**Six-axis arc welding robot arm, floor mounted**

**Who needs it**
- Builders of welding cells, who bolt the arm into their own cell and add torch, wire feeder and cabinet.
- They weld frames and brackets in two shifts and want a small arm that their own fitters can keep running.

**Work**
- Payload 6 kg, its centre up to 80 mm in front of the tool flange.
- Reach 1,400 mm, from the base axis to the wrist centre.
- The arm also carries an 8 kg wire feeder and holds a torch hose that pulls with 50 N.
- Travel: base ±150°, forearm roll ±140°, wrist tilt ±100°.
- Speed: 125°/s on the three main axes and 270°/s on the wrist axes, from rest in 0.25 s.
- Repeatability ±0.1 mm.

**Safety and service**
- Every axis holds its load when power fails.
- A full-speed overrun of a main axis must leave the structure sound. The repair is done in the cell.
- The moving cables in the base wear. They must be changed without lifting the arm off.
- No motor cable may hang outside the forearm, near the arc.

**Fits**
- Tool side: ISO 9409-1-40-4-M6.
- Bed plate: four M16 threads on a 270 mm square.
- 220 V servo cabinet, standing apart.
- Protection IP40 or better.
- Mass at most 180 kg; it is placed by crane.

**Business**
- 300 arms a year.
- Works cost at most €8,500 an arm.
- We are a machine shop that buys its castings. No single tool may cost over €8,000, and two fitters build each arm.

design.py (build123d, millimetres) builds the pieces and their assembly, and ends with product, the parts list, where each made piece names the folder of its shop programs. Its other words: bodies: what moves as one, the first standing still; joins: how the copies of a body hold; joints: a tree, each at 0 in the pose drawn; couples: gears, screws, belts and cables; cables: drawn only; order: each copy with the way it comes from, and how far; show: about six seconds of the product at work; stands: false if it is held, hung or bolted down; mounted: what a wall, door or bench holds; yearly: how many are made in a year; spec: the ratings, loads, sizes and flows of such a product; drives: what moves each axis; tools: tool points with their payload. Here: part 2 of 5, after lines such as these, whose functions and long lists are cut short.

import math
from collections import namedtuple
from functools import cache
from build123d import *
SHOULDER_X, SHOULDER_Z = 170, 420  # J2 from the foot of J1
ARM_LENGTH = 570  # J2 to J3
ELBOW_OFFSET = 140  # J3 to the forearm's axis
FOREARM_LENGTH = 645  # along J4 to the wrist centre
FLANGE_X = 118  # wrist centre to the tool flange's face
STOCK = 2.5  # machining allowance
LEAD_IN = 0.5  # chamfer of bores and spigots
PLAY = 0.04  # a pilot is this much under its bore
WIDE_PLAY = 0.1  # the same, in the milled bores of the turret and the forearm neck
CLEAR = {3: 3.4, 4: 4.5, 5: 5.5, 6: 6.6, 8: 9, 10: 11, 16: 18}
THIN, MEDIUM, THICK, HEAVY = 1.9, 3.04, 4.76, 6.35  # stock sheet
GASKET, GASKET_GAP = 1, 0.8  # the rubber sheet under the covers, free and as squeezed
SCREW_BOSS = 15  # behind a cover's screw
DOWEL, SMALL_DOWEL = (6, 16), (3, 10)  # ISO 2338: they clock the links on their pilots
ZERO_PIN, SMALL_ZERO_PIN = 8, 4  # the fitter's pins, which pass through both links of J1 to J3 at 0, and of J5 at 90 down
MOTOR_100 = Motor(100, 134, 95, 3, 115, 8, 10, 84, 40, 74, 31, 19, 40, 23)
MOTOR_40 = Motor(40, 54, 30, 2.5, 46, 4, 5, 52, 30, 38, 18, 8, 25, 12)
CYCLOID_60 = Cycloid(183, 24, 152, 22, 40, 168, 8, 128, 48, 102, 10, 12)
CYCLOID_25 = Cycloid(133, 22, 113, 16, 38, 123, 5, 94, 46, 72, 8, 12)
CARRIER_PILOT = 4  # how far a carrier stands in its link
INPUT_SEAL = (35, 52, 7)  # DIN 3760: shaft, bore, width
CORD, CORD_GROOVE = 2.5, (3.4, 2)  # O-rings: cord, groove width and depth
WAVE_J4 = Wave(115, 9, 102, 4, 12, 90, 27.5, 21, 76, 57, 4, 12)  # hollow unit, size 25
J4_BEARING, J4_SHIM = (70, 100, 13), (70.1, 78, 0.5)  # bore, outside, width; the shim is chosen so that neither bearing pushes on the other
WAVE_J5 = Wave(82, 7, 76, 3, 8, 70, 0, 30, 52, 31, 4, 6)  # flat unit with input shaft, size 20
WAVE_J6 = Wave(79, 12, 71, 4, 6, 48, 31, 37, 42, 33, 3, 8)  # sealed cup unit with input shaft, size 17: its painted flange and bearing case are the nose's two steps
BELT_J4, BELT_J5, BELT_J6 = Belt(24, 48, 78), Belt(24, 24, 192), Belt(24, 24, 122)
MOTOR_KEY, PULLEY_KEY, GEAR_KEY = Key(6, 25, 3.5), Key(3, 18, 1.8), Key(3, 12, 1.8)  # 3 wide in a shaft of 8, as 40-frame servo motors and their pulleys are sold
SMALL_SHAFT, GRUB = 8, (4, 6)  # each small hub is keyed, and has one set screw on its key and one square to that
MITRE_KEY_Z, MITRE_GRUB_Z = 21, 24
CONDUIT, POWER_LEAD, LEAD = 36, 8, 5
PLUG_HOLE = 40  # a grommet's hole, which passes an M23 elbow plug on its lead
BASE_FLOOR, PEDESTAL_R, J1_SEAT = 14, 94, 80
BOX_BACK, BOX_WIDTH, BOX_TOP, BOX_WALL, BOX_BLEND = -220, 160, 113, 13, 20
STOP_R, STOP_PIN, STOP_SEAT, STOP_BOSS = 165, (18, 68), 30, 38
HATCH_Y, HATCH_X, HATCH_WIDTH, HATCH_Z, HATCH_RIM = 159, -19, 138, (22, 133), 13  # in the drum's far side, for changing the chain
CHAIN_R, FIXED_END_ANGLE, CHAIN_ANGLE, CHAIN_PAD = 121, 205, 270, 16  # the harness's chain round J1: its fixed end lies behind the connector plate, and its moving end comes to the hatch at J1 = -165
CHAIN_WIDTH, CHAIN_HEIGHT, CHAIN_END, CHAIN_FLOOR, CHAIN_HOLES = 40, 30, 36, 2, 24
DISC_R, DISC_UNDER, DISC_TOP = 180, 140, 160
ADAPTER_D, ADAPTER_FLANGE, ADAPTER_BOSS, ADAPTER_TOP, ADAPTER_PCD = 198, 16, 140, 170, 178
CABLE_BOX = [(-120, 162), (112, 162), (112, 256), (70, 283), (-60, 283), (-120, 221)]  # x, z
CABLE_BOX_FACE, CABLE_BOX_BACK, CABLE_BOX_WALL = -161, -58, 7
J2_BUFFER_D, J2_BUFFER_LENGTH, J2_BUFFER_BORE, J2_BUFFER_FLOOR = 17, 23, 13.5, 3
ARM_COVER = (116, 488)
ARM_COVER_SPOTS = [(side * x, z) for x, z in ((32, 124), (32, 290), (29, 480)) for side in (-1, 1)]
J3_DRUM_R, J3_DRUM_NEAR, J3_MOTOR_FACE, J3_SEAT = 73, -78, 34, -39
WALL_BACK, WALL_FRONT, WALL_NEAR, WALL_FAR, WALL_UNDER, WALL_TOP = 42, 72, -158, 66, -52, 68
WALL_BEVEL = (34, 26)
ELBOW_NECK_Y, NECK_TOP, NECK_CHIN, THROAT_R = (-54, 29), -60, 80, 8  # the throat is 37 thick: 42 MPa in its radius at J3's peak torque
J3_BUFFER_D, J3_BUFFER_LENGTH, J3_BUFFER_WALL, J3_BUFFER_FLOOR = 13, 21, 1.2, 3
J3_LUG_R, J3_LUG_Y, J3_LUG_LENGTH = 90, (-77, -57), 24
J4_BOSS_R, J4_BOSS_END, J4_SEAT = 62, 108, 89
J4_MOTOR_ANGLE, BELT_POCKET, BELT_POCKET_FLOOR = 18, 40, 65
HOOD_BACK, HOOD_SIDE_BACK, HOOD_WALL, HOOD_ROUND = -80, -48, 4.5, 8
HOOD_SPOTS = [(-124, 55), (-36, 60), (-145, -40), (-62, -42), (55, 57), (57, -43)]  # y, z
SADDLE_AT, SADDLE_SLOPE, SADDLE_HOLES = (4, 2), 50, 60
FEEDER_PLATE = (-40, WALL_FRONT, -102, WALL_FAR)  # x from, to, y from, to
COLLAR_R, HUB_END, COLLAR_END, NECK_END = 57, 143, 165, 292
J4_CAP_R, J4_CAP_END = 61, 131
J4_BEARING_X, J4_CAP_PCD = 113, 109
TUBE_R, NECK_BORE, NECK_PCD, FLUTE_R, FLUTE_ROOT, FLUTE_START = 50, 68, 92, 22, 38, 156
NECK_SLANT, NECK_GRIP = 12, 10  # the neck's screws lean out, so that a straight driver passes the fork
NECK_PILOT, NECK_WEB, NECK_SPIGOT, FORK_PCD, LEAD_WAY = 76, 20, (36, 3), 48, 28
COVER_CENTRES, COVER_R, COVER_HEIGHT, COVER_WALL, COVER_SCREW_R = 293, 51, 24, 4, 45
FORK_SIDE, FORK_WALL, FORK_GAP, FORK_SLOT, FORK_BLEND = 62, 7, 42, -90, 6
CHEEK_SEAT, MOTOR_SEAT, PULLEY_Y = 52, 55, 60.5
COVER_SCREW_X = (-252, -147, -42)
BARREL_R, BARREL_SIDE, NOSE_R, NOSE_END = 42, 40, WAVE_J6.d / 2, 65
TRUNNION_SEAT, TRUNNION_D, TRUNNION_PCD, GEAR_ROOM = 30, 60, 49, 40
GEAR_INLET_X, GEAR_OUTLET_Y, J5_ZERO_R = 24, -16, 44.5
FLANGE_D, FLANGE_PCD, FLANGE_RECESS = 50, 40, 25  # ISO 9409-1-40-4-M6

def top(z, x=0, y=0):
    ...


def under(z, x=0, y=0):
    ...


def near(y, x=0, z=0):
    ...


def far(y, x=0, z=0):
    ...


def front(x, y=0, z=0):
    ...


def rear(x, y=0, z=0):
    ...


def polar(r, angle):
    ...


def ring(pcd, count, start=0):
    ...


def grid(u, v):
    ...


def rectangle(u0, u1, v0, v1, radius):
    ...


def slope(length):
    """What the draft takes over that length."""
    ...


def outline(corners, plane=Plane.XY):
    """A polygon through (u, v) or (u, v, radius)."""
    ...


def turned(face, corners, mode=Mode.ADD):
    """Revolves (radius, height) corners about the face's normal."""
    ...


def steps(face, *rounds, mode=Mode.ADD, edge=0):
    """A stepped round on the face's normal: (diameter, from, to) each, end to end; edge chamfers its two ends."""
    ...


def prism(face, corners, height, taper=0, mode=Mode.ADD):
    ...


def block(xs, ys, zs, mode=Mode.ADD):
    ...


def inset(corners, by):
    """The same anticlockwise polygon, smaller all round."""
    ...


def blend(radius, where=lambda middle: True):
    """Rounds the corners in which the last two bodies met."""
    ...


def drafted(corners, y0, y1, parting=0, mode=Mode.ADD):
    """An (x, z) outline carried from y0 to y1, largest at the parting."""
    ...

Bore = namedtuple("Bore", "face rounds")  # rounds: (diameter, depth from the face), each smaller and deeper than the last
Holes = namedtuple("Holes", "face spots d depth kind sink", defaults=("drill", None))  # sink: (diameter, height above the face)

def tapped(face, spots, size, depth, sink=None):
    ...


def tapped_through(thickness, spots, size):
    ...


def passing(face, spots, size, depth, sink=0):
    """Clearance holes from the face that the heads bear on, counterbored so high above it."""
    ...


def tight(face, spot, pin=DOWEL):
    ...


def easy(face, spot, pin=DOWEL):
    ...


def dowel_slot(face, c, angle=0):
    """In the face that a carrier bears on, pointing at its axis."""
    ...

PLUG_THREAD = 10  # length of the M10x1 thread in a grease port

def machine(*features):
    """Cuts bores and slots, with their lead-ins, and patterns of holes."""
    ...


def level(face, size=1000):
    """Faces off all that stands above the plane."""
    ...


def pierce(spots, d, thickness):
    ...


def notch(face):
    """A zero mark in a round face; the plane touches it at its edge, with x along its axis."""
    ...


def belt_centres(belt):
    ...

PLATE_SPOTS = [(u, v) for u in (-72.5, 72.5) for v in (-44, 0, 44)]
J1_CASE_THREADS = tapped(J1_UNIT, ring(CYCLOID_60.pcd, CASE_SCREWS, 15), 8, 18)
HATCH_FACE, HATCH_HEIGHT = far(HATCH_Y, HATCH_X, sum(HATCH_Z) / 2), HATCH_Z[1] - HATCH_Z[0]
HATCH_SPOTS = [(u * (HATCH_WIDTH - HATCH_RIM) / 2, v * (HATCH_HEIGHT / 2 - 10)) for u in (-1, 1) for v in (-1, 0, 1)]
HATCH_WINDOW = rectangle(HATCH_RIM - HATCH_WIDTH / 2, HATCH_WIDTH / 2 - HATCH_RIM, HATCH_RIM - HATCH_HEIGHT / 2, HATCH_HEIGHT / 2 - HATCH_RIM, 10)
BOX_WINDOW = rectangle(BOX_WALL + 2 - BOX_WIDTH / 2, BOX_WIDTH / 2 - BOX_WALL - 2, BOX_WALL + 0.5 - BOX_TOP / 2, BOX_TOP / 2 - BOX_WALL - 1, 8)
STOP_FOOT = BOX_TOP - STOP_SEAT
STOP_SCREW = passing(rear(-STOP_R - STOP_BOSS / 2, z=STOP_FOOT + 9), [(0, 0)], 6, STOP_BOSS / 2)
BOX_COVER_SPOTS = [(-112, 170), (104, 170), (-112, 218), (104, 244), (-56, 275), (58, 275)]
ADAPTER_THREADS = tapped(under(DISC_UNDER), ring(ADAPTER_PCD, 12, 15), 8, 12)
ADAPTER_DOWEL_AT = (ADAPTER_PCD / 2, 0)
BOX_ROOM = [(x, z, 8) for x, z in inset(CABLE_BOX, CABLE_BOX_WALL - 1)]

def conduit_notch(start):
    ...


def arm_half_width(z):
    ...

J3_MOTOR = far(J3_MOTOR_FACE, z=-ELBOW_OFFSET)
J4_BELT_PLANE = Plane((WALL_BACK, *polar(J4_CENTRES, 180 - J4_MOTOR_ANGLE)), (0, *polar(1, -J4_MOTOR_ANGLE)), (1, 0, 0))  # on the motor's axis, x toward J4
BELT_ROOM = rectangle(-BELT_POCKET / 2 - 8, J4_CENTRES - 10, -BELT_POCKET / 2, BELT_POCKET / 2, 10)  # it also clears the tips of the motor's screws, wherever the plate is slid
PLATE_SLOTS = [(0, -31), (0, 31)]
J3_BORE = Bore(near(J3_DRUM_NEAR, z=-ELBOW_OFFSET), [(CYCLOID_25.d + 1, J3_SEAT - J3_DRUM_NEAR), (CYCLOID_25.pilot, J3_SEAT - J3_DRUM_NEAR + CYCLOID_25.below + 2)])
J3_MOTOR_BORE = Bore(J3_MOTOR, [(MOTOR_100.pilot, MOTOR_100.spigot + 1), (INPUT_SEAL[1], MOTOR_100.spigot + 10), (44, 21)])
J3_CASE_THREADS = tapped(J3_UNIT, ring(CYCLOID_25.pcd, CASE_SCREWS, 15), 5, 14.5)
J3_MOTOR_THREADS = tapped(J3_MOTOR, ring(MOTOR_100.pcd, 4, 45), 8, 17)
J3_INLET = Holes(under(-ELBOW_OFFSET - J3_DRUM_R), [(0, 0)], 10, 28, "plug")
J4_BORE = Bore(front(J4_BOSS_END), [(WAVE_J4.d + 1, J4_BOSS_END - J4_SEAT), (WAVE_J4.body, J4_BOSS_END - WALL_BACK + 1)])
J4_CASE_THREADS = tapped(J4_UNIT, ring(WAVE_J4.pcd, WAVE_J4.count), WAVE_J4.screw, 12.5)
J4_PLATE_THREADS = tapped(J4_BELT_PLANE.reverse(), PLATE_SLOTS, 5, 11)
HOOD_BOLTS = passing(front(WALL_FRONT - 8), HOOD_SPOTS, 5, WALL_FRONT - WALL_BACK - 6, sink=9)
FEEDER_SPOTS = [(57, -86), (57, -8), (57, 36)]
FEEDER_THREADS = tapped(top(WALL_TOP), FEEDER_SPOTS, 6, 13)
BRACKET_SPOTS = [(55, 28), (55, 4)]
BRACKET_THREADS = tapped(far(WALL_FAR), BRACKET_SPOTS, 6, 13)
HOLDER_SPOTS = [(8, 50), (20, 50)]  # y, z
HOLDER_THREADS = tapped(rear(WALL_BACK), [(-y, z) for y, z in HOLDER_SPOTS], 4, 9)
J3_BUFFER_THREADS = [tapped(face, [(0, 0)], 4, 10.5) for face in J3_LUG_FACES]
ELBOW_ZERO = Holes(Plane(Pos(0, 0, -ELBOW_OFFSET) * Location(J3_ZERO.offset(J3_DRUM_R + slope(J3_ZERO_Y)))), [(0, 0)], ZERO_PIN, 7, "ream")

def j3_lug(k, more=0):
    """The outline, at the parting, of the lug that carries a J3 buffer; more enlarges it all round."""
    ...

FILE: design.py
def wall_outline(more=0):
    """The joint between housing and rear cover, in y and z; more is the stock on its top and far side."""
    across, down = WALL_BEVEL
    return [(WALL_NEAR, WALL_UNDER + slope(-WALL_NEAR), 9), (0, WALL_UNDER), (WALL_FAR + more, WALL_UNDER + slope(WALL_FAR), 9), (WALL_FAR + more, WALL_TOP + more, 9),
            *([(0, WALL_TOP + more + slope(WALL_FAR))] if more else []), (WALL_NEAR + across, WALL_TOP + more - slope(-WALL_NEAR - across - WALL_FAR) * bool(more), 24), (WALL_NEAR, WALL_TOP - down, 24)]


@cache
def elbow_outside():
    with BuildPart() as elbow:
        with BuildPart():  # front wall
            prism(front(WALL_BACK - 10), wall_outline(STOCK), 50)
            drafted([(WALL_BACK - STOCK + slope(WALL_NEAR), -100), (WALL_FRONT, -100), (WALL_FRONT, 100), (WALL_BACK - STOCK + slope(WALL_NEAR), 100)], WALL_NEAR - 1, WALL_FAR + 5, mode=Mode.INTERSECT)
        with BuildPart():  # boss of the J4 reducer
            steps(front(0), (2 * J4_BOSS_R, WALL_FRONT - 8, J4_BOSS_END + 10))
            drafted(rectangle(0, J4_BOSS_END + STOCK + slope(J4_BOSS_R), -100, 100, 8), -J4_BOSS_R - 1, J4_BOSS_R + 1, mode=Mode.INTERSECT)
        blend(4, lambda p: p.Z > WALL_UNDER + 4)
        back, high = WALL_BACK + 0.2, WALL_UNDER + 6
        drafted([(-50, -ELBOW_OFFSET + 46), (0, -ELBOW_OFFSET), (66, -ELBOW_OFFSET + 22), (66, -92, 20), (NECK_CHIN, NECK_TOP, 10), (WALL_FRONT - 1, high), (back, high), (back, NECK_TOP, THROAT_R), (-24, NECK_TOP, 20)], *ELBOW_NECK_Y)
        ends = J3_DRUM_NEAR - STOCK, J3_MOTOR_FACE + STOCK
        turned(far(0, z=-ELBOW_OFFSET), [(0, ends[0]), (J3_DRUM_R + slope(ends[0]), ends[0]), (J3_DRUM_R, 0), (J3_DRUM_R - slope(ends[1]), ends[1], 5), (0, ends[1])])
        blend(4, lambda p: abs(p.Y - ELBOW_NECK_Y[0]) < 0.1)
        for k, end in enumerate((0, ELBOW_NECK_Y[0] + 10)):  # lugs of the J3 stop: the rear one runs back to the drum's solid part, the front one stands on the neck
            drafted(j3_lug(k), J3_LUG_Y[0], end)
    return elbow.part


@cache
def elbow_cores():
    with BuildPart() as drum:
        r1, r2, floor = CYCLOID_25.d / 2 + 0.5 - STOCK, CYCLOID_25.pilot / 2 - STOCK, J3_SEAT + CYCLOID_25.below + 2 - STOCK
        turned(far(0, z=-ELBOW_OFFSET), [(0, J3_DRUM_NEAR - 30), (r1 - 1, J3_DRUM_NEAR - 30), (r1, J3_SEAT - STOCK, 3), (r2, J3_SEAT - STOCK), (r2, floor, 2), (50, floor), (49, J3_MOTOR_FACE - 20, 8), (19, J3_MOTOR_FACE - 20), (19, J3_MOTOR_FACE + 25), (0, J3_MOTOR_FACE + 25)])
    with BuildPart() as boss:
        steps(front(0), (WAVE_J4.body - 2 * STOCK, WALL_BACK - 30, J4_SEAT + STOCK), (WAVE_J4.d + 1 - 2 * STOCK, J4_SEAT + STOCK, J4_BOSS_END + 25))
    return drum.part, boss.part


def make_elbow_housing():
    with BuildPart() as elbow:
        add(elbow_outside())
        add(list(elbow_cores()), mode=Mode.SUBTRACT)
        block((WALL_BACK - 12, WALL_BACK), (WALL_NEAR - 5, WALL_FAR + 5), (WALL_UNDER - 1, WALL_TOP + 10), Mode.SUBTRACT)
        for face in (top(WALL_TOP), far(WALL_FAR), front(J4_BOSS_END)):
            level(face)
        level(J3_BORE.face, J3_DRUM_R + 2)
        level(J3_MOTOR, J3_DRUM_R + 2)
        prism(J4_BELT_PLANE, BELT_ROOM, BELT_POCKET_FLOOR - WALL_BACK, mode=Mode.SUBTRACT)
        machine(J3_BORE, J3_MOTOR_BORE, J3_CASE_THREADS, J3_MOTOR_THREADS, J3_INLET, J4_BORE, J4_CASE_THREADS, J4_PLATE_THREADS, HOOD_BOLTS, FEEDER_THREADS, BRACKET_THREADS, HOLDER_THREADS)
        machine(*J3_BUFFER_THREADS, ELBOW_ZERO)
    return elbow.part


HOOD_FACE = front(WALL_BACK - GASKET_GAP)
HOOD_THREADS = tapped(HOOD_FACE, HOOD_SPOTS, 5, 11)
HOOD_SIDE = Plane((SADDLE_AT[0], WALL_NEAR + slope(WALL_BACK - SADDLE_AT[0]), SADDLE_AT[1]), (1, -slope(1), 0), (-slope(1), -1, 0))
SADDLE_FACE = Plane(Location(HOOD_SIDE) * Rot(0, 0, SADDLE_SLOPE - 90))  # x through the saddle's screws, y along the conduit
SADDLE_SPOTS = [(-SADDLE_HOLES / 2, 0), (SADDLE_HOLES / 2, 0)]
SADDLE_BOLTS = passing(SADDLE_FACE, SADDLE_SPOTS, 3, HOOD_WALL + 1)
CONDUIT_MOUTH = Plane(SADDLE_FACE.from_local_coords((0, -58, -HOOD_WALL - CONDUIT / 2 - 2)), SADDLE_FACE.x_dir, -SADDLE_FACE.y_dir)
CONDUIT_BORE = Bore(CONDUIT_MOUTH, [(CONDUIT + 1, 46)])
J3_LEAD_HOLE = Bore(Plane((-24, WALL_FAR - slope(WALL_BACK + 24), -8), (1, slope(1), 0), (-slope(1), 1, 0)), [(PLUG_HOLE, HOOD_WALL + 2)])


def hood_body(wall, start):
    """The angular rear cover from x = start back, less a wall all round."""
    chin, heel = Vector(22, WALL_NEAR, WALL_UNDER + 3), Vector(HOOD_SIDE_BACK, WALL_NEAR, 14)
    facets = [(heel, Vector(-3, -2, 0)), (Vector(HOOD_BACK, 0, -16), Vector(-1, 0, -2)), (chin, (heel - chin).cross(Vector(HOOD_BACK, -92, -8) - chin))]
    corners = [c for c in wall_outline() if c[0]]
    with BuildPart() as hood:
        loft([outline(inset(corners, wall + slope(WALL_BACK - x)), front(x)) for x in (start, HOOD_BACK + wall)], ruled=True)
        for point, normal in facets:
            split(bisect_by=Plane(point, z_dir=normal).offset(-wall), keep=Keep.BOTTOM)
        fillet([e for e in hood.edges() if max(v.X for v in e.vertices()) < start - 1], HOOD_ROUND - wall)
    return hood.part


@cache
def hood_outside():
    return hood_body(0, WALL_BACK + STOCK)


@cache
def hood_core():
    with BuildPart() as room:
        add(hood_body(HOOD_WALL, WALL_BACK + 30))
        for y, z in HOOD_SPOTS:  # bosses of the screws
            steps(front(0, y, z), (SCREW_BOSS, WALL_BACK - 19, WALL_BACK + STOCK), mode=Mode.SUBTRACT)
    return room.part


def make_elbow_cover():
    with BuildPart() as hood:
        add(hood_outside())
        add(hood_core(), mode=Mode.SUBTRACT)
        level(HOOD_FACE)
        machine(CONDUIT_BORE, HOOD_THREADS, SADDLE_BOLTS, J3_LEAD_HOLE)
    return hood.part


# ================================================================ forearm neck: origin at its rear face, z forward
NECK_LENGTH = NECK_END - HUB_END
NECK_SCREW_AXES = [Rot(0, 0, angle) * Pos(NECK_PCD / 2, 0, 0) * Rot(0, NECK_SLANT, 0) for angle in (45, 135, 225, 315)]  # where they cross the rear face
NECK_BOLTS = [Holes(Plane(axis * Pos(0, 0, NECK_GRIP)), [(0, 0)], CLEAR[8], NECK_GRIP + 2, "drill", (14, 6)) for axis in NECK_SCREW_AXES]
FORK_BOLTS = Holes(under(NECK_LENGTH - NECK_WEB), ring(FORK_PCD, 6), CLEAR[6], NECK_WEB + 1, "drill", (14, 6))
NECK_REAR_BORE = Bore(under(0), [(NECK_PILOT, 6)])
HUB_DOWEL_AT, FORK_DOWEL_AT = (NECK_PCD / 2, 0), (0, FORK_PCD / 2)
NECK_DOWELS = [easy(under(0), HUB_DOWEL_AT), easy(top(NECK_LENGTH), FORK_DOWEL_AT)]


@cache
def neck_outside():
    collar, start, end = COLLAR_END - HUB_END, FLUTE_START - HUB_END, NECK_LENGTH + NECK_SPIGOT[1] + STOCK
    with BuildPart() as neck:
        turned(Plane.XY, [(0, -STOCK), (COLLAR_R, -STOCK), (COLLAR_R - slope(collar), collar, 4), (TUBE_R, collar + 4, 4), (TUBE_R - slope(end - collar), end), (0, end)])
        for angle in (45, 135, 225, 315):  # flutes that lead to the screws
            turned(top(0, *polar(FLUTE_ROOT + FLUTE_R, angle)), [(0, start), (FLUTE_R - slope(end - start), start), (FLUTE_R, end + 1), (0, end + 1)], Mode.SUBTRACT)
    return neck.part


@cache
def neck_core():
    with BuildPart() as room:
        web = NECK_LENGTH - NECK_WEB - 2
        turned(Plane.XY, [(0, -30), (NECK_BORE / 2, -30), (NECK_BORE / 2 - 0.5, web, 3), (LEAD_WAY / 2, web, 3), (LEAD_WAY / 2, NECK_LENGTH + 30), (0, NECK_LENGTH + 30)])
    return room.part


def make_forearm_neck():
    with BuildPart() as neck:
        add(neck_outside())
        add(neck_core(), mode=Mode.SUBTRACT)
        level(under(0))
        r, high = (NECK_SPIGOT[0] - PLAY) / 2, NECK_SPIGOT[1]  # the whole front face bears on the fork, round a small spigot
        turned(top(NECK_LENGTH), [(0, high), (r - LEAD_IN, high), (r, high - LEAD_IN), (r, 0), (COLLAR_R, 0), (COLLAR_R, 20), (0, 20)], Mode.SUBTRACT)
        machine(NECK_REAR_BORE, *NECK_BOLTS, FORK_BOLTS, *NECK_DOWELS)
    return neck.part


# ================================================================ wrist fork: origin at the wrist centre, x forward
FORK_BACK = NECK_END - FOREARM_LENGTH
COVER_SPOTS = [(COVER_SCREW_R, 0), (-COVER_CENTRES - COVER_SCREW_R, 0)] + [(x, side * COVER_SCREW_R) for x in COVER_SCREW_X for side in (-1, 1)]
J5_MOTOR_X, J6_MOTOR_X = -belt_centres(BELT_J5), -belt_centres(BELT_J6)
MOTOR_SEATS = far(MOTOR_SEAT, J5_MOTOR_X), near(-MOTOR_SEAT, J6_MOTOR_X)
COVER_THREADS = [tapped(face, COVER_SPOTS, 4, 10) for face in (far(FORK_SIDE), near(-FORK_SIDE))]
MOTOR_PLATE_THREADS = [tapped(face, PLATE_SLOTS, 5, 11) for face in MOTOR_SEATS]
CHEEK_BEARING, SHAFT_BEARING = (60, 78, 10), (8, 22, 7)  # 61812 and 608: bore, outside, width
CHEEK_BORE, BEARING_BORE = WAVE_J5.body - 0.01, CHEEK_BEARING[1] + 0.02  # in one line: the reducer's pilot, M7, and the seat in which the bearing floats, H7
FAR_CHEEK_BORE = Bore(far(FORK_SIDE), [(WAVE_J5.d + 0.5, FORK_SIDE - CHEEK_SEAT), (CHEEK_BORE, FORK_SIDE - FORK_GAP + 1)])
NEAR_CHEEK_BORE = Bore(near(-FORK_SIDE), [(BEARING_BORE, FORK_SIDE - FORK_GAP + 1)])
CHEEK_ZERO = Holes(near(-FORK_SIDE), [(0, -J5_ZERO_R)], SMALL_ZERO_PIN, FORK_SIDE - FORK_GAP + 1.5, "ream")
J5_CASE_THREADS = tapped(far(CHEEK_SEAT), ring(WAVE_J5.pcd, WAVE_J5.count, 22.5), WAVE_J5.screw, CHEEK_SEAT - FORK_GAP + 1.5)
FORK_THREADS = tapped(rear(FORK_BACK), ring(FORK_PCD, 6), 6, 17)
FORK_DOWEL = tight(FORK_THREADS.face, FORK_DOWEL_AT)
LEAD_BUSH = (12, 32, 12)  # bore, outside, length: it grips the wrist's leads where they leave J4's twist
BUSH_START = NECK_SPIGOT[1] + 1
BUSH_BORE = Bore(FORK_THREADS.face, [(NECK_SPIGOT[0], BUSH_START), (LEAD_BUSH[1], BUSH_START + LEAD_BUSH[2])])
PLATE_POCKET = [(-15, -38, 5), (15, -38, 5), (15, 38, 5), (-15, 38, 5)]  # across the motor ribs


@cache
def fork_outside():
    side = FORK_SIDE + STOCK
    with BuildPart() as fork:
        for y in (-side, 0, side):
            with BuildSketch(near(y, -COVER_CENTRES / 2)):
                SlotCenterToCenter(COVER_CENTRES, 2 * (COVER_R + slope(FORK_SIDE - abs(y))))
        loft(ruled=True)
        with BuildPart():  # round end that meets the neck
            steps(front(0), (2 * (TUBE_R - slope(NECK_END - COLLAR_END)), FORK_BACK - 10, -COVER_CENTRES))
            drafted(rectangle(FORK_BACK - STOCK - slope(TUBE_R), 0, -100, 100, 8), -TUBE_R, TUBE_R, mode=Mode.INTERSECT)
        blend(FORK_BLEND)
        with BuildPart(mode=Mode.SUBTRACT):  # motor bay, open to both sides
            half, back, end = COVER_R - FORK_WALL, FORK_BACK + 26, FORK_SLOT - 9
            bay = [(back, -half, 30), (end, -half, 8), (end, half, 8), (back, half, 30)]
            loft([outline(inset(bay, slope(side + 1 - abs(y))), near(y)) for y in (-side - 1, 0, side + 1)], ruled=True)
            for x in (J5_MOTOR_X, J6_MOTOR_X):  # ribs that carry a motor plate and the covers' screws
                for way in (-1, 1):
                    drafted([(x - 9 * way, 23 * way, 8), (x + 9 * way, 23 * way, 8), (x + 9 * way, 60 * way), (x - 9 * way, 60 * way)], -side - 2, side + 2, mode=Mode.SUBTRACT)
    return fork.part


@cache
def fork_core():
    with BuildPart() as slot:
        prism(top(-COVER_R - 25), [(FORK_SLOT, -FORK_GAP, 14), (COVER_R + 25, -FORK_GAP), (COVER_R + 25, FORK_GAP), (FORK_SLOT, FORK_GAP, 14)], 2 * COVER_R + 50)
        steps(far(0), (CHEEK_BEARING[1] - 2 * STOCK, -FORK_SIDE - 20, 0), (WAVE_J5.body - 2 * STOCK, 0, FORK_SIDE + 20))
    with BuildPart() as way:
        steps(front(0), (LEAD_WAY, FORK_BACK - 30, FORK_BACK + 45))
    return slot.part, way.part


def make_wrist_fork():
    with BuildPart() as fork:
        add(fork_outside())
        add(list(fork_core()), mode=Mode.SUBTRACT)
        for face in (far(FORK_SIDE), near(-FORK_SIDE), rear(FORK_BACK)):
            level(face)
        for face in MOTOR_SEATS:
            prism(face, PLATE_POCKET, 10, mode=Mode.SUBTRACT)
        machine(FAR_CHEEK_BORE, NEAR_CHEEK_BORE, J5_CASE_THREADS, BUSH_BORE, FORK_THREADS, FORK_DOWEL, CHEEK_ZERO, *COVER_THREADS, *MOTOR_PLATE_THREADS)
    return fork.part


# ================================================================ wrist cover: origin on J5 in its joint face
COVER_BOLTS = passing(top(6), COVER_SPOTS, 4, 8, sink=16)


def cover_body(corners):
    """A half section, carried along the cover and turned round both ends."""
    with BuildPart() as body:
        half = outline(corners, front(-COVER_CENTRES))
        extrude([half, mirror(half, Plane.XZ, mode=Mode.PRIVATE).face()], COVER_CENTRES, dir=(1, 0, 0))
        revolve(half, Axis((-COVER_CENTRES, 0, 0), (0, 0, 1)), 180)
        revolve(outline(corners, front(0)), Axis((0, 0, 0), (0, 0, -1)), 180)
    return body.part


@cache
def cover_outside():
    return cover_body([(0, -STOCK), (COVER_R + 0.1, -STOCK), (COVER_R - 0.2, 6, 4), (COVER_R - 10, 12, 6), (COVER_R - 14, COVER_HEIGHT, 9), (0, COVER_HEIGHT)])


@cache
def cover_core():
    return cover_body([(0, -20), (COVER_R - 11, -20), (COVER_R - 11, 4, 3), (COVER_R - 17, COVER_HEIGHT - COVER_WALL, 6), (0, COVER_HEIGHT - COVER_WALL)])


def make_wrist_cover():
    with BuildPart() as cover:
        add(cover_outside())
        add(cover_core(), mode=Mode.SUBTRACT)
        level(under(0))
        machine(COVER_BOLTS)
    return cover.part


# ================================================================ tilt body: origin at the wrist centre, x along J6
J5_OUTPUT = CHEEK_SEAT + WAVE_J5.flange - WAVE_J5.face  # y of the reducer's output face
J5_WEB = 8
TILT_FAR_BORE = Bore(far(BARREL_SIDE), [(WAVE_J5.body + 3, BARREL_SIDE - J5_OUTPUT - 2.5), (WAVE_J5.out_d, BARREL_SIDE - J5_OUTPUT)])
TILT_NEAR_BORE = Bore(near(-BARREL_SIDE), [(TRUNNION_D, BARREL_SIDE - TRUNNION_SEAT), (GEAR_ROOM, BARREL_SIDE + J5_OUTPUT - J5_WEB)])
TILT_NOSE_BORE = Bore(front(NOSE_END), [(WAVE_J6.body, WAVE_J6.below + 1), (36, NOSE_END - 8)])
J5_BOLTS = passing(near(J5_OUTPUT - J5_WEB), ring(WAVE_J5.out_pcd, WAVE_J5.out_count, 30), 4, J5_WEB + 1)
TRUNNION_THREADS = tapped(near(-TRUNNION_SEAT), ring(TRUNNION_PCD, 4, 45), 4, 10.5)
J6_CASE_THREADS = tapped(front(NOSE_END), ring(WAVE_J6.pcd, WAVE_J6.count), WAVE_J6.screw, 10)
NOSE_NOTCH = top(NOSE_R, NOSE_END)
NOSE_ZERO = Holes(near(-NOSE_R), [(J5_ZERO_R, 0)], SMALL_ZERO_PIN, 4, "ream")
# The mitre gears run in grease, which goes in at a spot face above the nose until it comes out under the barrel
GEAR_PORTS = [Holes(top(NOSE_R - STOCK, GEAR_INLET_X), [(0, 0)], 10, 26, "plug", (16, 4)), Holes(under(-BARREL_R, y=GEAR_OUTLET_Y), [(0, 0)], 10, 29, "plug")]


@cache
def tilt_outside():
    side, end = BARREL_SIDE + STOCK + 1, NOSE_END + STOCK + 1
    with BuildPart() as tilt:
        steps(far(0), (2 * BARREL_R, -side - 1, side + 1))
        steps(front(0), (2 * NOSE_R, 0, end + 1))
        fillet(tilt.edges(Select.NEW), 3)
        plan = [(-2 * side, -side), (end, -side), (end, side), (-2 * side, side)]
        loft([outline(inset(plan, slope(abs(z))), top(z)) for z in (-side, 0, side)], ruled=True, mode=Mode.INTERSECT)
    return tilt.part


@cache
def tilt_core():
    with BuildPart() as room:
        steps(near(0), (GEAR_ROOM - 2 * STOCK, J5_WEB - J5_OUTPUT + STOCK, BARREL_SIDE + 25))
        floor = NOSE_END - WAVE_J6.below + STOCK
        steps(front(0), (36 - 2 * STOCK, 0, floor), (WAVE_J6.body - 2 * STOCK, floor, NOSE_END + 25))
    return room.part


def make_tilt_body():
    with BuildPart() as tilt:
        add(tilt_outside())
        add(tilt_core(), mode=Mode.SUBTRACT)
        for face in (far(BARREL_SIDE), near(-BARREL_SIDE), front(NOSE_END)):
            level(face)
        machine(TILT_FAR_BORE, TILT_NEAR_BORE, TILT_NOSE_BORE, J5_BOLTS, TRUNNION_THREADS, J6_CASE_THREADS, NOSE_ZERO, *GEAR_PORTS)
        notch(NOSE_NOTCH)
    return tilt.part


# ================================================================ turned pieces, all about z
J1_OUTPUT = J1_SEAT + CYCLOID_60.face
MOUNT_HEIGHT, MOUNT_SPIGOT, PORT_RING = 13, (66, 7), (7, 1.5)  # the J1 motor's mount, its spigot, and the O-ring of its grease port
ADAPTER_HEIGHT, ADAPTER_SHOULDER = ADAPTER_TOP - MOUNT_HEIGHT - J1_OUTPUT, DISC_UNDER - J1_OUTPUT
ADAPTER_RING = 18  # grip of the carrier's screws
J1_BOLTS = passing(top(ADAPTER_RING), ring(CYCLOID_60.out_pcd, CYCLOID_60.out_count), 10, ADAPTER_RING + 1, sink=ADAPTER_HEIGHT - ADAPTER_RING + 1)
ADAPTER_BOLTS = passing(under(ADAPTER_SHOULDER - ADAPTER_FLANGE), ADAPTER_THREADS.spots, 8, ADAPTER_FLANGE + 1)
J1_MOTOR_THREADS = tapped(top(ADAPTER_HEIGHT), ring(MOTOR_100.pcd, 4, 45), 8, 14.5)
ADAPTER_TOP_BORE = Bore(top(ADAPTER_HEIGHT), [(MOUNT_SPIGOT[0] + 2 * CORD_GROOVE[0], CORD_GROOVE[1]), (MOUNT_SPIGOT[0], MOUNT_SPIGOT[1] + 0.5), (44, ADAPTER_HEIGHT + 1)])
OUTLET_ANGLE, OUTLET_Z = 105, 16  # grease that has risen through the J1 reducer leaves by a cross hole and a port beside the motor
OUTLET_AT = polar(60, OUTLET_ANGLE)
OUTLET_RISER = Holes(top(ADAPTER_HEIGHT - 0.8 * PORT_RING[1]), [OUTLET_AT], 4, ADAPTER_HEIGHT - OUTLET_Z - 1, "drill", (PORT_RING[0] + 2 * PORT_RING[1], 2))
OUTLET_WAY = Holes(Plane(Rot(0, 0, OUTLET_ANGLE) * Location(front(ADAPTER_BOSS / 2, z=OUTLET_Z))), [(0, 0)], 6, 48, "plug")
ADAPTER_UNDER_BORE = Bore(under(-CARRIER_PILOT), [(CYCLOID_60.carrier, CARRIER_PILOT)])
ADAPTER_SLOT, ADAPTER_DOWEL = dowel_slot(under(0), CYCLOID_60, -15), tight(top(ADAPTER_SHOULDER), ADAPTER_DOWEL_AT)


def rounds_outline(*rounds):
    """(diameter, from, to) end to end, as corners with a lead-in on each outside edge."""
    corners = []
    for k, (d, a, b) in enumerate(rounds):
        r, before, after = d / 2, rounds[k - 1][0] if k else 0, rounds[k + 1][0] if k + 1 < len(rounds) else 0
        corners += [(r - LEAD_IN, a), (r, a + LEAD_IN)] if d > before else [(r, a)]
        corners += [(r, b - LEAD_IN), (r - LEAD_IN, b)] if d > after else [(r, b)]
    return corners


def shaft(rounds):
    turned(Plane.XY, [(0, rounds[0][1]), *rounds_outline(*rounds), (0, rounds[-1][2])])


ADAPTER_ROUNDS = [(ADAPTER_D, -CARRIER_PILOT, ADAPTER_SHOULDER), (ADAPTER_BOSS - WIDE_PLAY, ADAPTER_SHOULDER, ADAPTER_HEIGHT)]


def make_j1_adapter():  # origin on the J1 carrier's face
    with BuildPart() as adapter:
        shaft(ADAPTER_ROUNDS)
        machine(ADAPTER_TOP_BORE, ADAPTER_UNDER_BORE, J1_BOLTS, ADAPTER_BOLTS, J1_MOTOR_THREADS, OUTLET_RISER, OUTLET_WAY, ADAPTER_SLOT, ADAPTER_DOWEL)
    return adapter.part


MOUNT_ROUNDS = [(MOUNT_SPIGOT[0] - PLAY, -MOUNT_SPIGOT[1], 0), (ADAPTER_BOSS - 1, 0, MOUNT_HEIGHT)]
MOUNT_BORE = Bore(top(MOUNT_HEIGHT), [(MOTOR_100.pilot, MOTOR_100.spigot + 1), (INPUT_SEAL[1], MOTOR_100.spigot + 10), (44, MOUNT_HEIGHT + MOUNT_SPIGOT[1] + 1)])
MOUNT_BOLTS = passing(top(MOUNT_HEIGHT), J1_MOTOR_THREADS.spots, 8, MOUNT_HEIGHT + 1)
J1_OUTLET = Holes(top(MOUNT_HEIGHT), [OUTLET_AT], 10, PLUG_THREAD + 1.5, "plug")  # only the drill's point breaks through


def make_j1_motor_mount():  # origin on the adapter; it shuts the wells of the carrier's screws, and gives the motor an unbroken pilot and seat
    with BuildPart() as mount:
        shaft(MOUNT_ROUNDS)
        machine(MOUNT_BORE, MOUNT_BOLTS, J1_OUTLET)
    return mount.part


STOP_ROUNDS = [(STOP_PIN[0] - PLAY, 0, STOP_PIN[1])]

STOP_THREAD = tapped(rear(-STOP_PIN[0] / 2, z=STOP_SCREW.face.origin.Z - STOP_FOOT), [(0, 0)], 6, STOP_PIN[0] + 2.5)


def make_stop_pin():
    with BuildPart() as pin:
        shaft(STOP_ROUNDS)
        machine(STOP_THREAD)
    return pin.part


J2_BUFFER_ROUNDS = [(J2_BUFFER_D, 0, J2_BUFFER_LENGTH)]
J2_BUFFER_BOLT = Holes(top(J2_BUFFER_FLOOR), [(0, 0)], CLEAR[4], J2_BUFFER_FLOOR + 1, "drill", (J2_BUFFER_BORE, J2_BUFFER_LENGTH))


def make_j2_buffer():
    with BuildPart() as cup:
        shaft(J2_BUFFER_ROUNDS)
        machine(J2_BUFFER_BOLT)
    return cup.part


BUFFER_ROUNDS = [(J3_BUFFER_D, 0, J3_BUFFER_LENGTH)]
BUFFER_BOLT = Holes(top(J3_BUFFER_FLOOR), [(0, 0)], CLEAR[4], J3_BUFFER_FLOOR + 1, "drill", (J3_BUFFER_D - 2 * J3_BUFFER_WALL, J3_BUFFER_LENGTH))


def make_j3_buffer():
    with BuildPart() as cup:
        shaft(BUFFER_ROUNDS)
        machine(BUFFER_BOLT)
    return cup.part


# The forearm's second bearing: seat and cap clamp its outer ring, journal and hub its inner ring. Their origins lie in its rear face
J4_OUTPUT, J4_WIDTH, J4_SHOULDERS = J4_SEAT + WAVE_J4.face, J4_BEARING[2], (76, 91)
CLAMP_GAP = 0.5  # the cap stands this far off the seat, and the hub off the journal, so that their screws pull on the rings alone
SEAT_BACK = J4_SEAT + WAVE_J4.flange - J4_BEARING_X
SEAT_ROUNDS = [(J4_BORE.rounds[0][0] - 2 * WIDE_PLAY, SEAT_BACK, 0)]  # loose, so that the cap finds its place on the bearing before its screws are tightened
SEAT_BORES = [Bore(face, [(J4_SHOULDERS[1], 1 - SEAT_BACK / 2)]) for face in (top(0), under(SEAT_BACK))]
SEAT_BOLTS = passing(top(-5), J4_CASE_THREADS.spots, WAVE_J4.screw, -4 - SEAT_BACK, sink=6)
SEAT_THREADS = tapped(top(0), ring(J4_CAP_PCD, 12, 15), 4, 2 - SEAT_BACK)
J4_CAP_ROUNDS = [(2 * J4_CAP_R, J4_BOSS_END + 0.5 - J4_BEARING_X, J4_CAP_END - J4_BEARING_X)]
J4_CAP_SKIRT, J4_CAP_FRONT = -J4_CAP_ROUNDS[0][1], J4_CAP_ROUNDS[0][2]
J4_CAP_BORES = [Bore(under(-J4_CAP_SKIRT), [(J4_BORE.rounds[0][0], J4_CAP_SKIRT + CLAMP_GAP), (J4_BEARING[1], J4_CAP_SKIRT + J4_WIDTH)]), Bore(top(J4_CAP_FRONT), [(J4_SHOULDERS[1], J4_CAP_FRONT - J4_WIDTH + 1)])]
J4_CAP_BOLTS = passing(top(J4_CAP_FRONT - 4), SEAT_THREADS.spots, 4, J4_CAP_FRONT - 3, sink=5)
J4_CAP_NOTCH = Plane((0, J4_CAP_R, J4_CAP_FRONT), (0, 0, 1), (0, 1, 0))
JOURNAL_BACK, HUB_SKIRT, HUB_PILOT, HUB_WEB, HUB_SPIGOT = J4_OUTPUT - J4_BEARING_X, 3, (44, 3), 26, 5
JOURNAL_END = J4_WIDTH - CLAMP_GAP
JOURNAL_ROUNDS = [(WAVE_J4.out_d + 6, JOURNAL_BACK - HUB_SKIRT, -J4_SHIM[2]), (J4_BEARING[0], -J4_SHIM[2], JOURNAL_END)]
JOURNAL_BORES = [Bore(under(JOURNAL_BACK - HUB_SKIRT), [(WAVE_J4.out_d, HUB_SKIRT)]), Bore(top(JOURNAL_END), [(HUB_PILOT[0], JOURNAL_END - JOURNAL_BACK + 1)])]
JOURNAL_BOLTS = passing(top(JOURNAL_END), ring(WAVE_J4.out_pcd, WAVE_J4.out_count, 15), 4, JOURNAL_END - JOURNAL_BACK + 1)
HUB_LENGTH = HUB_END - J4_BEARING_X
GUIDE_D, GUIDE_BORE, GUIDE_FLANGE, GUIDE_BACK = 27, 24, (44, 4), 36  # a lead's plug passes beside the three other leads
HUB_ROUNDS = [(HUB_PILOT[0] - PLAY, JOURNAL_END - HUB_PILOT[1], J4_WIDTH), (J4_SHOULDERS[0], J4_WIDTH, J4_CAP_FRONT + 1), (2 * COLLAR_R, J4_CAP_FRONT + 1, HUB_LENGTH),
              (NECK_PILOT - WIDE_PLAY, HUB_LENGTH, HUB_LENGTH + HUB_SPIGOT)]
HUB_FRONT_BORE = Bore(top(HUB_LENGTH + HUB_SPIGOT), [(NECK_BORE, HUB_LENGTH + HUB_SPIGOT - HUB_WEB), (GUIDE_D, HUB_LENGTH + HUB_SPIGOT - HUB_ROUNDS[0][1] + 1)])
HUB_BOLTS = passing(top(HUB_WEB), JOURNAL_BOLTS.spots, 4, HUB_WEB - J4_WIDTH + 1)
NECK_THREADS = [tapped(Plane(Pos(0, 0, HUB_LENGTH) * axis), [(0, 0)], 8, 15) for axis in NECK_SCREW_AXES]
HUB_DOWEL = tight(top(HUB_LENGTH), HUB_DOWEL_AT)
HUB_NOTCH = Plane((0, COLLAR_R, J4_CAP_FRONT + 1), (0, 0, 1), (0, 1, 0))
GUIDE_THREADS = tapped(top(HUB_WEB), ring(36, 2), 3, 8)
GUIDE_ROUNDS = [(GUIDE_D - 0.2, GUIDE_BACK - J4_BEARING_X - HUB_WEB, 0), (GUIDE_FLANGE[0], 0, GUIDE_FLANGE[1])]
GUIDE_BORES = [Bore(top(GUIDE_FLANGE[1]), [(GUIDE_BORE, GUIDE_FLANGE[1] - GUIDE_ROUNDS[0][1])]), Bore(under(GUIDE_ROUNDS[0][1]), [(GUIDE_BORE, 2)])]
GUIDE_BOLTS = passing(top(GUIDE_FLANGE[1]), GUIDE_THREADS.spots, 3, GUIDE_FLANGE[1] + 1)


def make_j4_bearing_seat():  # it lies on the J4 unit's flange, under the same screws
    with BuildPart() as seat:
        shaft(SEAT_ROUNDS)
        machine(*SEAT_BORES, SEAT_BOLTS, SEAT_THREADS)
    return seat.part


def make_j4_bearing_cap():
    with BuildPart() as cap:
        shaft(J4_CAP_ROUNDS)
        machine(*J4_CAP_BORES, J4_CAP_BOLTS)
        notch(J4_CAP_NOTCH)
    return cap.part


def make_j4_journal():
    with BuildPart() as journal:
        shaft(JOURNAL_ROUNDS)
        machine(*JOURNAL_BORES, JOURNAL_BOLTS)
    return journal.part


def make_j4_hub():
    with BuildPart() as hub:
        shaft(HUB_ROUNDS)
        machine(HUB_FRONT_BORE, HUB_BOLTS, *NECK_THREADS, GUIDE_THREADS, HUB_DOWEL)
        notch(HUB_NOTCH)
    return hub.part


def make_guide_tube():  # origin under its flange
    with BuildPart() as tube:
        shaft(GUIDE_ROUNDS)
        machine(*GUIDE_BORES, GUIDE_BOLTS)
    return tube.part


SHAFT_SEAL, GEAR_SPACER = (12, 22, 7), (8.1, 12, 3.5)
TRUNNION_PILOT, TRUNNION_LENGTH, JOURNAL = BARREL_SIDE - TRUNNION_SEAT + 0.5, 30, FORK_GAP - TRUNNION_SEAT
JOURNAL_D, CROSS_D = CHEEK_BEARING[0] + 0.01, SHAFT_BEARING[0] + 0.005  # k5, ground; the 608s' outer rings slide in H7
SHAFT_BEARINGS = (2, 20)  # where each begins in the trunnion
TRUNNION_ROUNDS = [(TRUNNION_D - PLAY, 0, TRUNNION_PILOT), (64, TRUNNION_PILOT, JOURNAL), (JOURNAL_D, JOURNAL, TRUNNION_LENGTH)]
TRUNNION_BORE = Bore(top(TRUNNION_LENGTH), [(SHAFT_BEARING[1], TRUNNION_LENGTH - SHAFT_BEARINGS[0]), (18, TRUNNION_LENGTH + 1)])
TRUNNION_BOLTS = passing(top(TRUNNION_LENGTH - 4), TRUNNION_THREADS.spots, 4, TRUNNION_LENGTH - 3, sink=5)  # inside the bearing, which goes in and out with the trunnion
PULLER_THREADS = tapped(top(TRUNNION_LENGTH), ring(40, 2), 5, 10)
OUTER_GROOVE = (57, JOURNAL + CHEEK_BEARING[2], 2.15)  # DIN 471, 60: diameter, from, width
INNER_GROOVE = (23, SHAFT_BEARINGS[1] + SHAFT_BEARING[2], 1.1)  # DIN 472, 22


def make_trunnion():  # origin on the tilt body's seat
    with BuildPart() as trunnion:
        shaft(TRUNNION_ROUNDS)
        machine(TRUNNION_BORE, TRUNNION_BOLTS, PULLER_THREADS)
        d, z, wide = OUTER_GROOVE
        turned(Plane.XY, [(d / 2, z), (d, z), (d, z + wide), (d / 2, z + wide)], Mode.SUBTRACT)
        d, z, wide = INNER_GROOVE
        steps(Plane.XY, (d, z, z + wide), mode=Mode.SUBTRACT)
    return trunnion.part


COLLAR = (TRUNNION_SEAT + SHAFT_BEARINGS[0] + SHAFT_BEARING[2], TRUNNION_SEAT + SHAFT_BEARINGS[1])
CROSS_ROUNDS = [(CROSS_D, 12, COLLAR[0]), (SHAFT_SEAL[0], *COLLAR), (CROSS_D, COLLAR[1], PULLEY_Y + 20)]
PULLEY_KEY_Y = PULLEY_Y + 9.5
CROSS_KEYS = [(GEAR_KEY, MITRE_KEY_Z), (PULLEY_KEY, PULLEY_KEY_Y)]


def key_floor(key, z, d=SMALL_SHAFT):
    """Under the middle of a key, in the +x side of a shaft."""
    return front(d / 2 - key.deep, z=z)


def key_way(key, z, d=SMALL_SHAFT):
    with BuildSketch() as slot:
        SlotOverall(key.long, key.wide, rotation=90)
    extrude(key_floor(key, z, d) * slot.face(), key.wide, dir=(1, 0, 0), mode=Mode.SUBTRACT)


def make_cross_shaft():  # origin at the wrist centre
    with BuildPart() as cross:
        shaft(CROSS_ROUNDS)
        for key, z in CROSS_KEYS:
            key_way(key, z)
    return cross.part


J6_OUTPUT, J6_RECESS = NOSE_END + WAVE_J6.face, (16, 3)
FLANGE_LENGTH = FLANGE_X - J6_OUTPUT
FLANGE_ROUNDS = [(J6_RECESS[0] - PLAY, -FLANGE_LENGTH - J6_RECESS[1] + 0.5, -FLANGE_LENGTH), (FLANGE_D, -FLANGE_LENGTH, 0)]
FLANGE_BORE = Bore(top(0), [(FLANGE_RECESS, 6)])
FLANGE_BOLTS = Holes(top(-5), ring(WAVE_J6.out_pcd, WAVE_J6.out_count, 22.5), CLEAR[3], FLANGE_LENGTH - 4, "drill", (6, 6))
TOOL_THREADS = tapped(top(0), ring(FLANGE_PCD, 4, 45), 6, 9)
TOOL_DOWEL = Holes(top(0), [(0, FLANGE_PCD / 2)], 6, 8, "ream")
J6_DOWEL = tight(top(WAVE_J6.face), (WAVE_J6.out_pcd / 2, 0), SMALL_DOWEL)
FLANGE_DOWEL = easy(under(-FLANGE_LENGTH), J6_DOWEL.spots[0], SMALL_DOWEL)
FLANGE_NOTCH = Plane((0, FLANGE_D / 2, -FLANGE_LENGTH), (0, 0, 1), (0, 1, 0))


def make_tool_flange():  # origin in its face; ISO 9409-1-40-4-M6
    with BuildPart() as flange:
        shaft(FLANGE_ROUNDS)
        machine(FLANGE_BORE, FLANGE_BOLTS, TOOL_THREADS, TOOL_DOWEL, FLANGE_DOWEL)
        notch(FLANGE_NOTCH)
    return flange.part


# ================================================================ sheet pieces, each lying on z = 0
Socket = namedtuple("Socket", "at flange holes barrel shell key")
SOCKETS = [Socket((-35, 17), 57.2, 44.5, 47.6, 50.8, 0), Socket((36, 17), 50.8, 39.7, 41.3, 44.5, 80)]  # MIL-DTL-5015: power, shell 32, and signal, shell 28
BOARD_AT, BOARD_SIZE, BOARD_HOLES, BOARD_SPACER = (-27, -23), (68, 30, 1.6), [(-30, 0), (30, 0)], 8
BATTERY_PLUG, ENCODER_PLUGS = (19, 8), [(-20 + 8 * k, -8) for k in range(6)]  # on the board
BATTERY_AT, BATTERY_HOLES, BATTERY_D, BATTERY_DEPTH, EARTH_AT = (36, -26), [(-16, 0), (16, 0)], 20, 58, (0, 24)


def moved(spots, by):
    return [(u + by[0], v + by[1]) for u, v in spots]


SOCKET_SPOTS = [spot for s in SOCKETS for spot in moved(grid(s.holes, s.holes), s.at)]
PLATE_SMALL_THREADS = tapped_through(HEAVY, SOCKET_SPOTS + moved(BOARD_HOLES, BOARD_AT) + moved(BATTERY_HOLES, BATTERY_AT), 3)
EARTH_THREAD = tapped_through(HEAVY, [EARTH_AT], 4)
PLATE_BOLTS = passing(top(HEAVY), PLATE_SPOTS, 5, HEAVY + 1)
PLATE_OUTLINE = rectangle(-BOX_WIDTH / 2, BOX_WIDTH / 2, 2 - BOX_TOP / 2, BOX_TOP / 2, 4)
HATCH_OUTLINE = rectangle(-HATCH_WIDTH / 2, HATCH_WIDTH / 2, -HATCH_HEIGHT / 2, HATCH_HEIGHT / 2, 4)


def make_connector_plate():
    with BuildPart() as plate:
        prism(Plane.XY, PLATE_OUTLINE, HEAVY)
        for s in SOCKETS:
            pierce([s.at], s.barrel + 0.7, HEAVY)
        pierce([BATTERY_AT], BATTERY_D + 0.7, HEAVY)
        machine(PLATE_BOLTS, PLATE_SMALL_THREADS, EARTH_THREAD)
    return plate.part


def make_base_hatch():
    with BuildPart() as hatch:
        prism(Plane.XY, HATCH_OUTLINE, MEDIUM)
        pierce(HATCH_SPOTS, CLEAR[5], MEDIUM)
    return hatch.part


SHELF_SPAN, SHELF_RADII = (128, 275), (CYCLOID_60.pilot / 2 + 1, CHAIN_R + CHAIN_WIDTH / 2 + 2)  # where the chain's bend never comes
SHELF_SCREWS = range(4, 9)  # of the J1 reducer's case


def make_chain_shelf():  # origin on J1; it carries the chain's upper run
    (start, end), (inner, outer) = SHELF_SPAN, SHELF_RADII
    with BuildPart() as shelf:
        with BuildSketch() as sketch:
            with BuildLine():
                rims = [CenterArc((0, 0), r, start, end - start) for r in (inner, outer)]
                for at in (0, 1):
                    Line(rims[0] @ at, rims[1] @ at)
            make_face()
            fillet(sketch.vertices(), 4)
        extrude(amount=THIN)
        pierce([J1_CASE_THREADS.spots[k] for k in SHELF_SCREWS], CLEAR[CYCLOID_60.screw], THIN)
    return shelf.part


BOX_MIDDLE = (0, 220)


def make_turret_cover():
    with BuildPart() as cover:
        prism(Plane.XY, [(x, z, 6) for x, z in moved(CABLE_BOX, (0, -BOX_MIDDLE[1]))], THIN)
        pierce(moved(BOX_COVER_SPOTS, (0, -BOX_MIDDLE[1])), CLEAR[4], THIN)
    return cover.part


LIFT_LEAN, LIFT_PLATE, LIFT_SCALE, LIFT_FOOT = 40, (90, 70), 30, (-25, -27)  # J2's angle back; the plate; its figure's scale, and where that stands


def make_lifting_plate():  # the arm in its pose for lifting, seen from this side, is cut out; the joints' angles and the slings' lengths are etched beside it, and not drawn
    wide, high = LIFT_PLATE
    spots = [LIFT_FOOT]
    for u, v in ((SHOULDER_X, SHOULDER_Z), polar(ARM_LENGTH, 90 + LIFT_LEAN), (-ELBOW_OFFSET, 0), (0, FOREARM_LENGTH + FLANGE_X)):
        spots += moved([(u / LIFT_SCALE, v / LIFT_SCALE)], spots[-1])
    with BuildPart() as plate:
        prism(Plane.XY, rectangle(-wide / 2, wide / 2, -high / 2, high / 2, 4), THIN)
        for (a, b), (c, d) in zip(spots, spots[1:]):
            u, v = polar(1.5, math.degrees(math.atan2(d - b, c - a)) + 90)
            prism(Plane.XY, [(a - u, b - v), (c - u, d - v), (c + u, d + v), (a + u, b + v)], THIN, mode=Mode.SUBTRACT)
        pierce(spots, 6, THIN)
    return plate.part


def gasket(outside, inside, spots, size, boss=0):
    """A frame of rubber sheet, with an eye of the boss's size round each screw."""
    with BuildPart() as sheet:
        prism(Plane.XY, outside, GASKET)
        with BuildPart(mode=Mode.SUBTRACT):
            prism(Plane.XY, inside, GASKET)
            for u, v in spots if boss else ():
                steps(top(0, u, v), (boss, 0, GASKET), mode=Mode.SUBTRACT)
        pierce(spots, CLEAR[size], GASKET)
    return sheet.part


def make_connector_gasket():
    return gasket(PLATE_OUTLINE, BOX_WINDOW, PLATE_SPOTS, 5)


def make_hatch_gasket():
    return gasket(HATCH_OUTLINE, HATCH_WINDOW, HATCH_SPOTS, 5)


def make_turret_gasket():
    return gasket([(x, z, 6) for x, z in CABLE_BOX], BOX_ROOM, BOX_COVER_SPOTS, 4, SCREW_BOSS)


def make_elbow_gasket():
    corners = [c for c in wall_outline() if c[0]]
    return gasket(corners, inset(corners, HOOD_WALL), HOOD_SPOTS, 5, SCREW_BOSS)


def make_wrist_gasket():
    outside, inside = (rectangle(-COVER_CENTRES - r, r, -r, r, r - 0.5) for r in (COVER_R, COVER_R - 10))
    return gasket(outside, inside, COVER_SPOTS, 4)


CONDUIT_SEAL, CONDUIT_SEAL_AT = 6, (-136, 1)  # thickness, and where the conduit passes


def make_conduit_seal():  # it fills the notch in the cable box's bevel
    with BuildPart() as seal:
        prism(Plane.XY, conduit_notch(CABLE_BOX_FACE), CONDUIT_SEAL)
        pierce([CONDUIT_SEAL_AT], CONDUIT, CONDUIT_SEAL)
    return seal.part


ARM_MIDDLE = sum(ARM_COVER) / 2


def make_arm_cover():
    with BuildPart() as cover:
        prism(Plane.XY, [(side * (arm_half_width(z) - 4), z - ARM_MIDDLE, 2) for side, z in ((-1, ARM_COVER[0]), (1, ARM_COVER[0]), (1, ARM_COVER[1]), (-1, ARM_COVER[1]))], THIN)
        pierce(moved(ARM_COVER_SPOTS, (0, -ARM_MIDDLE)), CLEAR[5], THIN)
    return cover.part


FEEDER_HOLES = [(-22, -70), (-22, 36), (18, -70), (18, 36)]  # for a wire feeder
FEEDER_MOUNT = tapped_through(HEAVY, FEEDER_HOLES, 6)


def make_feeder_plate():
    with BuildPart() as plate:
        prism(Plane.XY, rectangle(*FEEDER_PLATE, 3), HEAVY)
        pierce(FEEDER_SPOTS, CLEAR[6], HEAVY)
        machine(FEEDER_MOUNT)
    return plate.part


BRACKET_REACH, BRACKET_HEIGHT, BRACKET_FOOT, BRACKET_SHELF, BRACKET_RELIEF = 106, 62, 28, 38, 12
BRACKET_HOLES = passing(near(0), [(-88, 22), (-58, 22)], 6, THICK + 1)  # in the shelf, for the holder of a torch hose
BRACKET_BOLTS = passing(front(0), [(-v - WALL_UNDER, WALL_FRONT - u) for u, v in BRACKET_SPOTS], 6, THICK + 1)


def make_feeder_bracket():  # a web with two flanges: the foot at x = 0, the shelf at y = 0
    t = THICK
    flange = lambda way, length: [(0, 0, 2 * t), (way * BRACKET_RELIEF, 0), (way * BRACKET_RELIEF, t), (way * t, t, t), (way * t, length), (0, length)]
    with BuildPart() as bracket:
        block((-BRACKET_REACH, -BRACKET_RELIEF), (BRACKET_RELIEF, BRACKET_HEIGHT), (0, t))
        prism(near(BRACKET_HEIGHT), flange(-1, BRACKET_FOOT), BRACKET_HEIGHT - BRACKET_RELIEF)
        prism(front(-BRACKET_REACH), flange(1, BRACKET_SHELF), BRACKET_REACH - BRACKET_RELIEF)
        machine(BRACKET_BOLTS, BRACKET_HOLES)
    return bracket.part


CLIP_WIDTH, CLIP_BAND, CLIP_FOOT = 15, 2, 10  # of the P-clips
HOLDER_FACE = far(-13, WALL_BACK, 40)  # the holder's own frame in the elbow
HOLDER_REACH, HOLDER_SIDES, HOLDER_FOOT, HOLDER_HOLE = 88, (-17, 11), 40, 12.4
LEAD_CLIP_AT, HOLDER_TAB = (-36, HOLDER_FACE.origin.Z - LEAD_BUSH[0] / 2 - CLIP_FOOT), 9  # a clip on its tab grips the wrist's leads on the axis of J4
LEAD_CLIP_THREAD = tapped_through(THICK, [LEAD_CLIP_AT], 6)
TAB_OUTLINE = rectangle(LEAD_CLIP_AT[0] - HOLDER_TAB, LEAD_CLIP_AT[0] + HOLDER_TAB, 0, LEAD_CLIP_AT[1] + HOLDER_TAB, 4)
HOLDER_SOCKETS = [(-26 - 17 * k, 0) for k in range(4)]
HOLDER_BOLTS = passing(rear(-THICK), [(z - HOLDER_FACE.origin.Z, y - HOLDER_FACE.origin.Y) for y, z in HOLDER_SPOTS], 4, THICK + 1)


def make_socket_holder():  # an angle whose foot stands at x = 0
    t, (low, high) = THICK, HOLDER_SIDES
    with BuildPart() as holder:
        prism(near(high), [(0, 0, 2 * t), (-HOLDER_REACH, 0), (-HOLDER_REACH, t), (-t, t, t), (-t, HOLDER_FOOT), (0, HOLDER_FOOT)], high - low)
        prism(Plane.XY, TAB_OUTLINE, t)
        pierce(HOLDER_SOCKETS, HOLDER_HOLE, t)
        machine(HOLDER_BOLTS, LEAD_CLIP_THREAD)
    return holder.part


SADDLE_WIDTH, SADDLE_FOOT, SADDLE_HEIGHT = 14, 36, CONDUIT - 2  # it squeezes the conduit against the cover's wall
SADDLE_THREADS = tapped_through(MEDIUM, SADDLE_SPOTS, 3)


def make_conduit_saddle():
    t, half, high = MEDIUM, CONDUIT / 2, SADDLE_HEIGHT
    side = [(SADDLE_FOOT, 0), (SADDLE_FOOT, t), (half + t, t, t), (half + t, high + t, 2 * t)]
    inside = [(half, high, t), (half, 0, 2 * t)]
    with BuildPart() as saddle:
        flip = lambda corners: [(-u, *rest) for u, *rest in corners[::-1]]
        prism(near(SADDLE_WIDTH / 2), side + flip(side) + flip(inside) + inside, SADDLE_WIDTH)
        machine(SADDLE_THREADS)
    return saddle.part


MOUTH_PLATE = (-SADDLE_FOOT, SADDLE_FOOT, -21, 6)


def make_mouth_plate():  # under the saddle's screws, beside the conduit's mouth
    with BuildPart() as plate:
        prism(Plane.XY, rectangle(*MOUTH_PLATE, 2), THIN)
        pierce(SADDLE_SPOTS, CLEAR[3], THIN)
    return plate.part


PLATE_SLIDE = 5
MOTOR_PLATE = [(-24, -24, 4), (-10, -37, 4), (10, -37, 4), (24, -24, 4), (24, 24, 4), (10, 37, 4), (-10, 37, 4), (-24, 24, 4)]
SMALL_MOTOR_THREADS = tapped_through(THICK, ring(MOTOR_40.pcd, 4, 45), 4)


def make_motor_plate():  # slides in its slots to tighten a belt
    with BuildPart() as plate:
        prism(Plane.XY, MOTOR_PLATE, THICK)
        pierce([(0, 0)], MOTOR_40.pilot + 0.3, THICK)
        with BuildSketch():
            with Locations(*PLATE_SLOTS):
                SlotCenterToCenter(PLATE_SLIDE, CLEAR[5])
        extrude(amount=THICK, mode=Mode.SUBTRACT)
        machine(SMALL_MOTOR_THREADS)
    return plate.part


def make_battery_board():
    with BuildPart() as board:
        long, wide, thick = BOARD_SIZE
        prism(Plane.XY, rectangle(-long / 2, long / 2, -wide / 2, wide / 2, 2), thick)
        pierce(BOARD_HOLES, 3.2, thick)
    return board.part
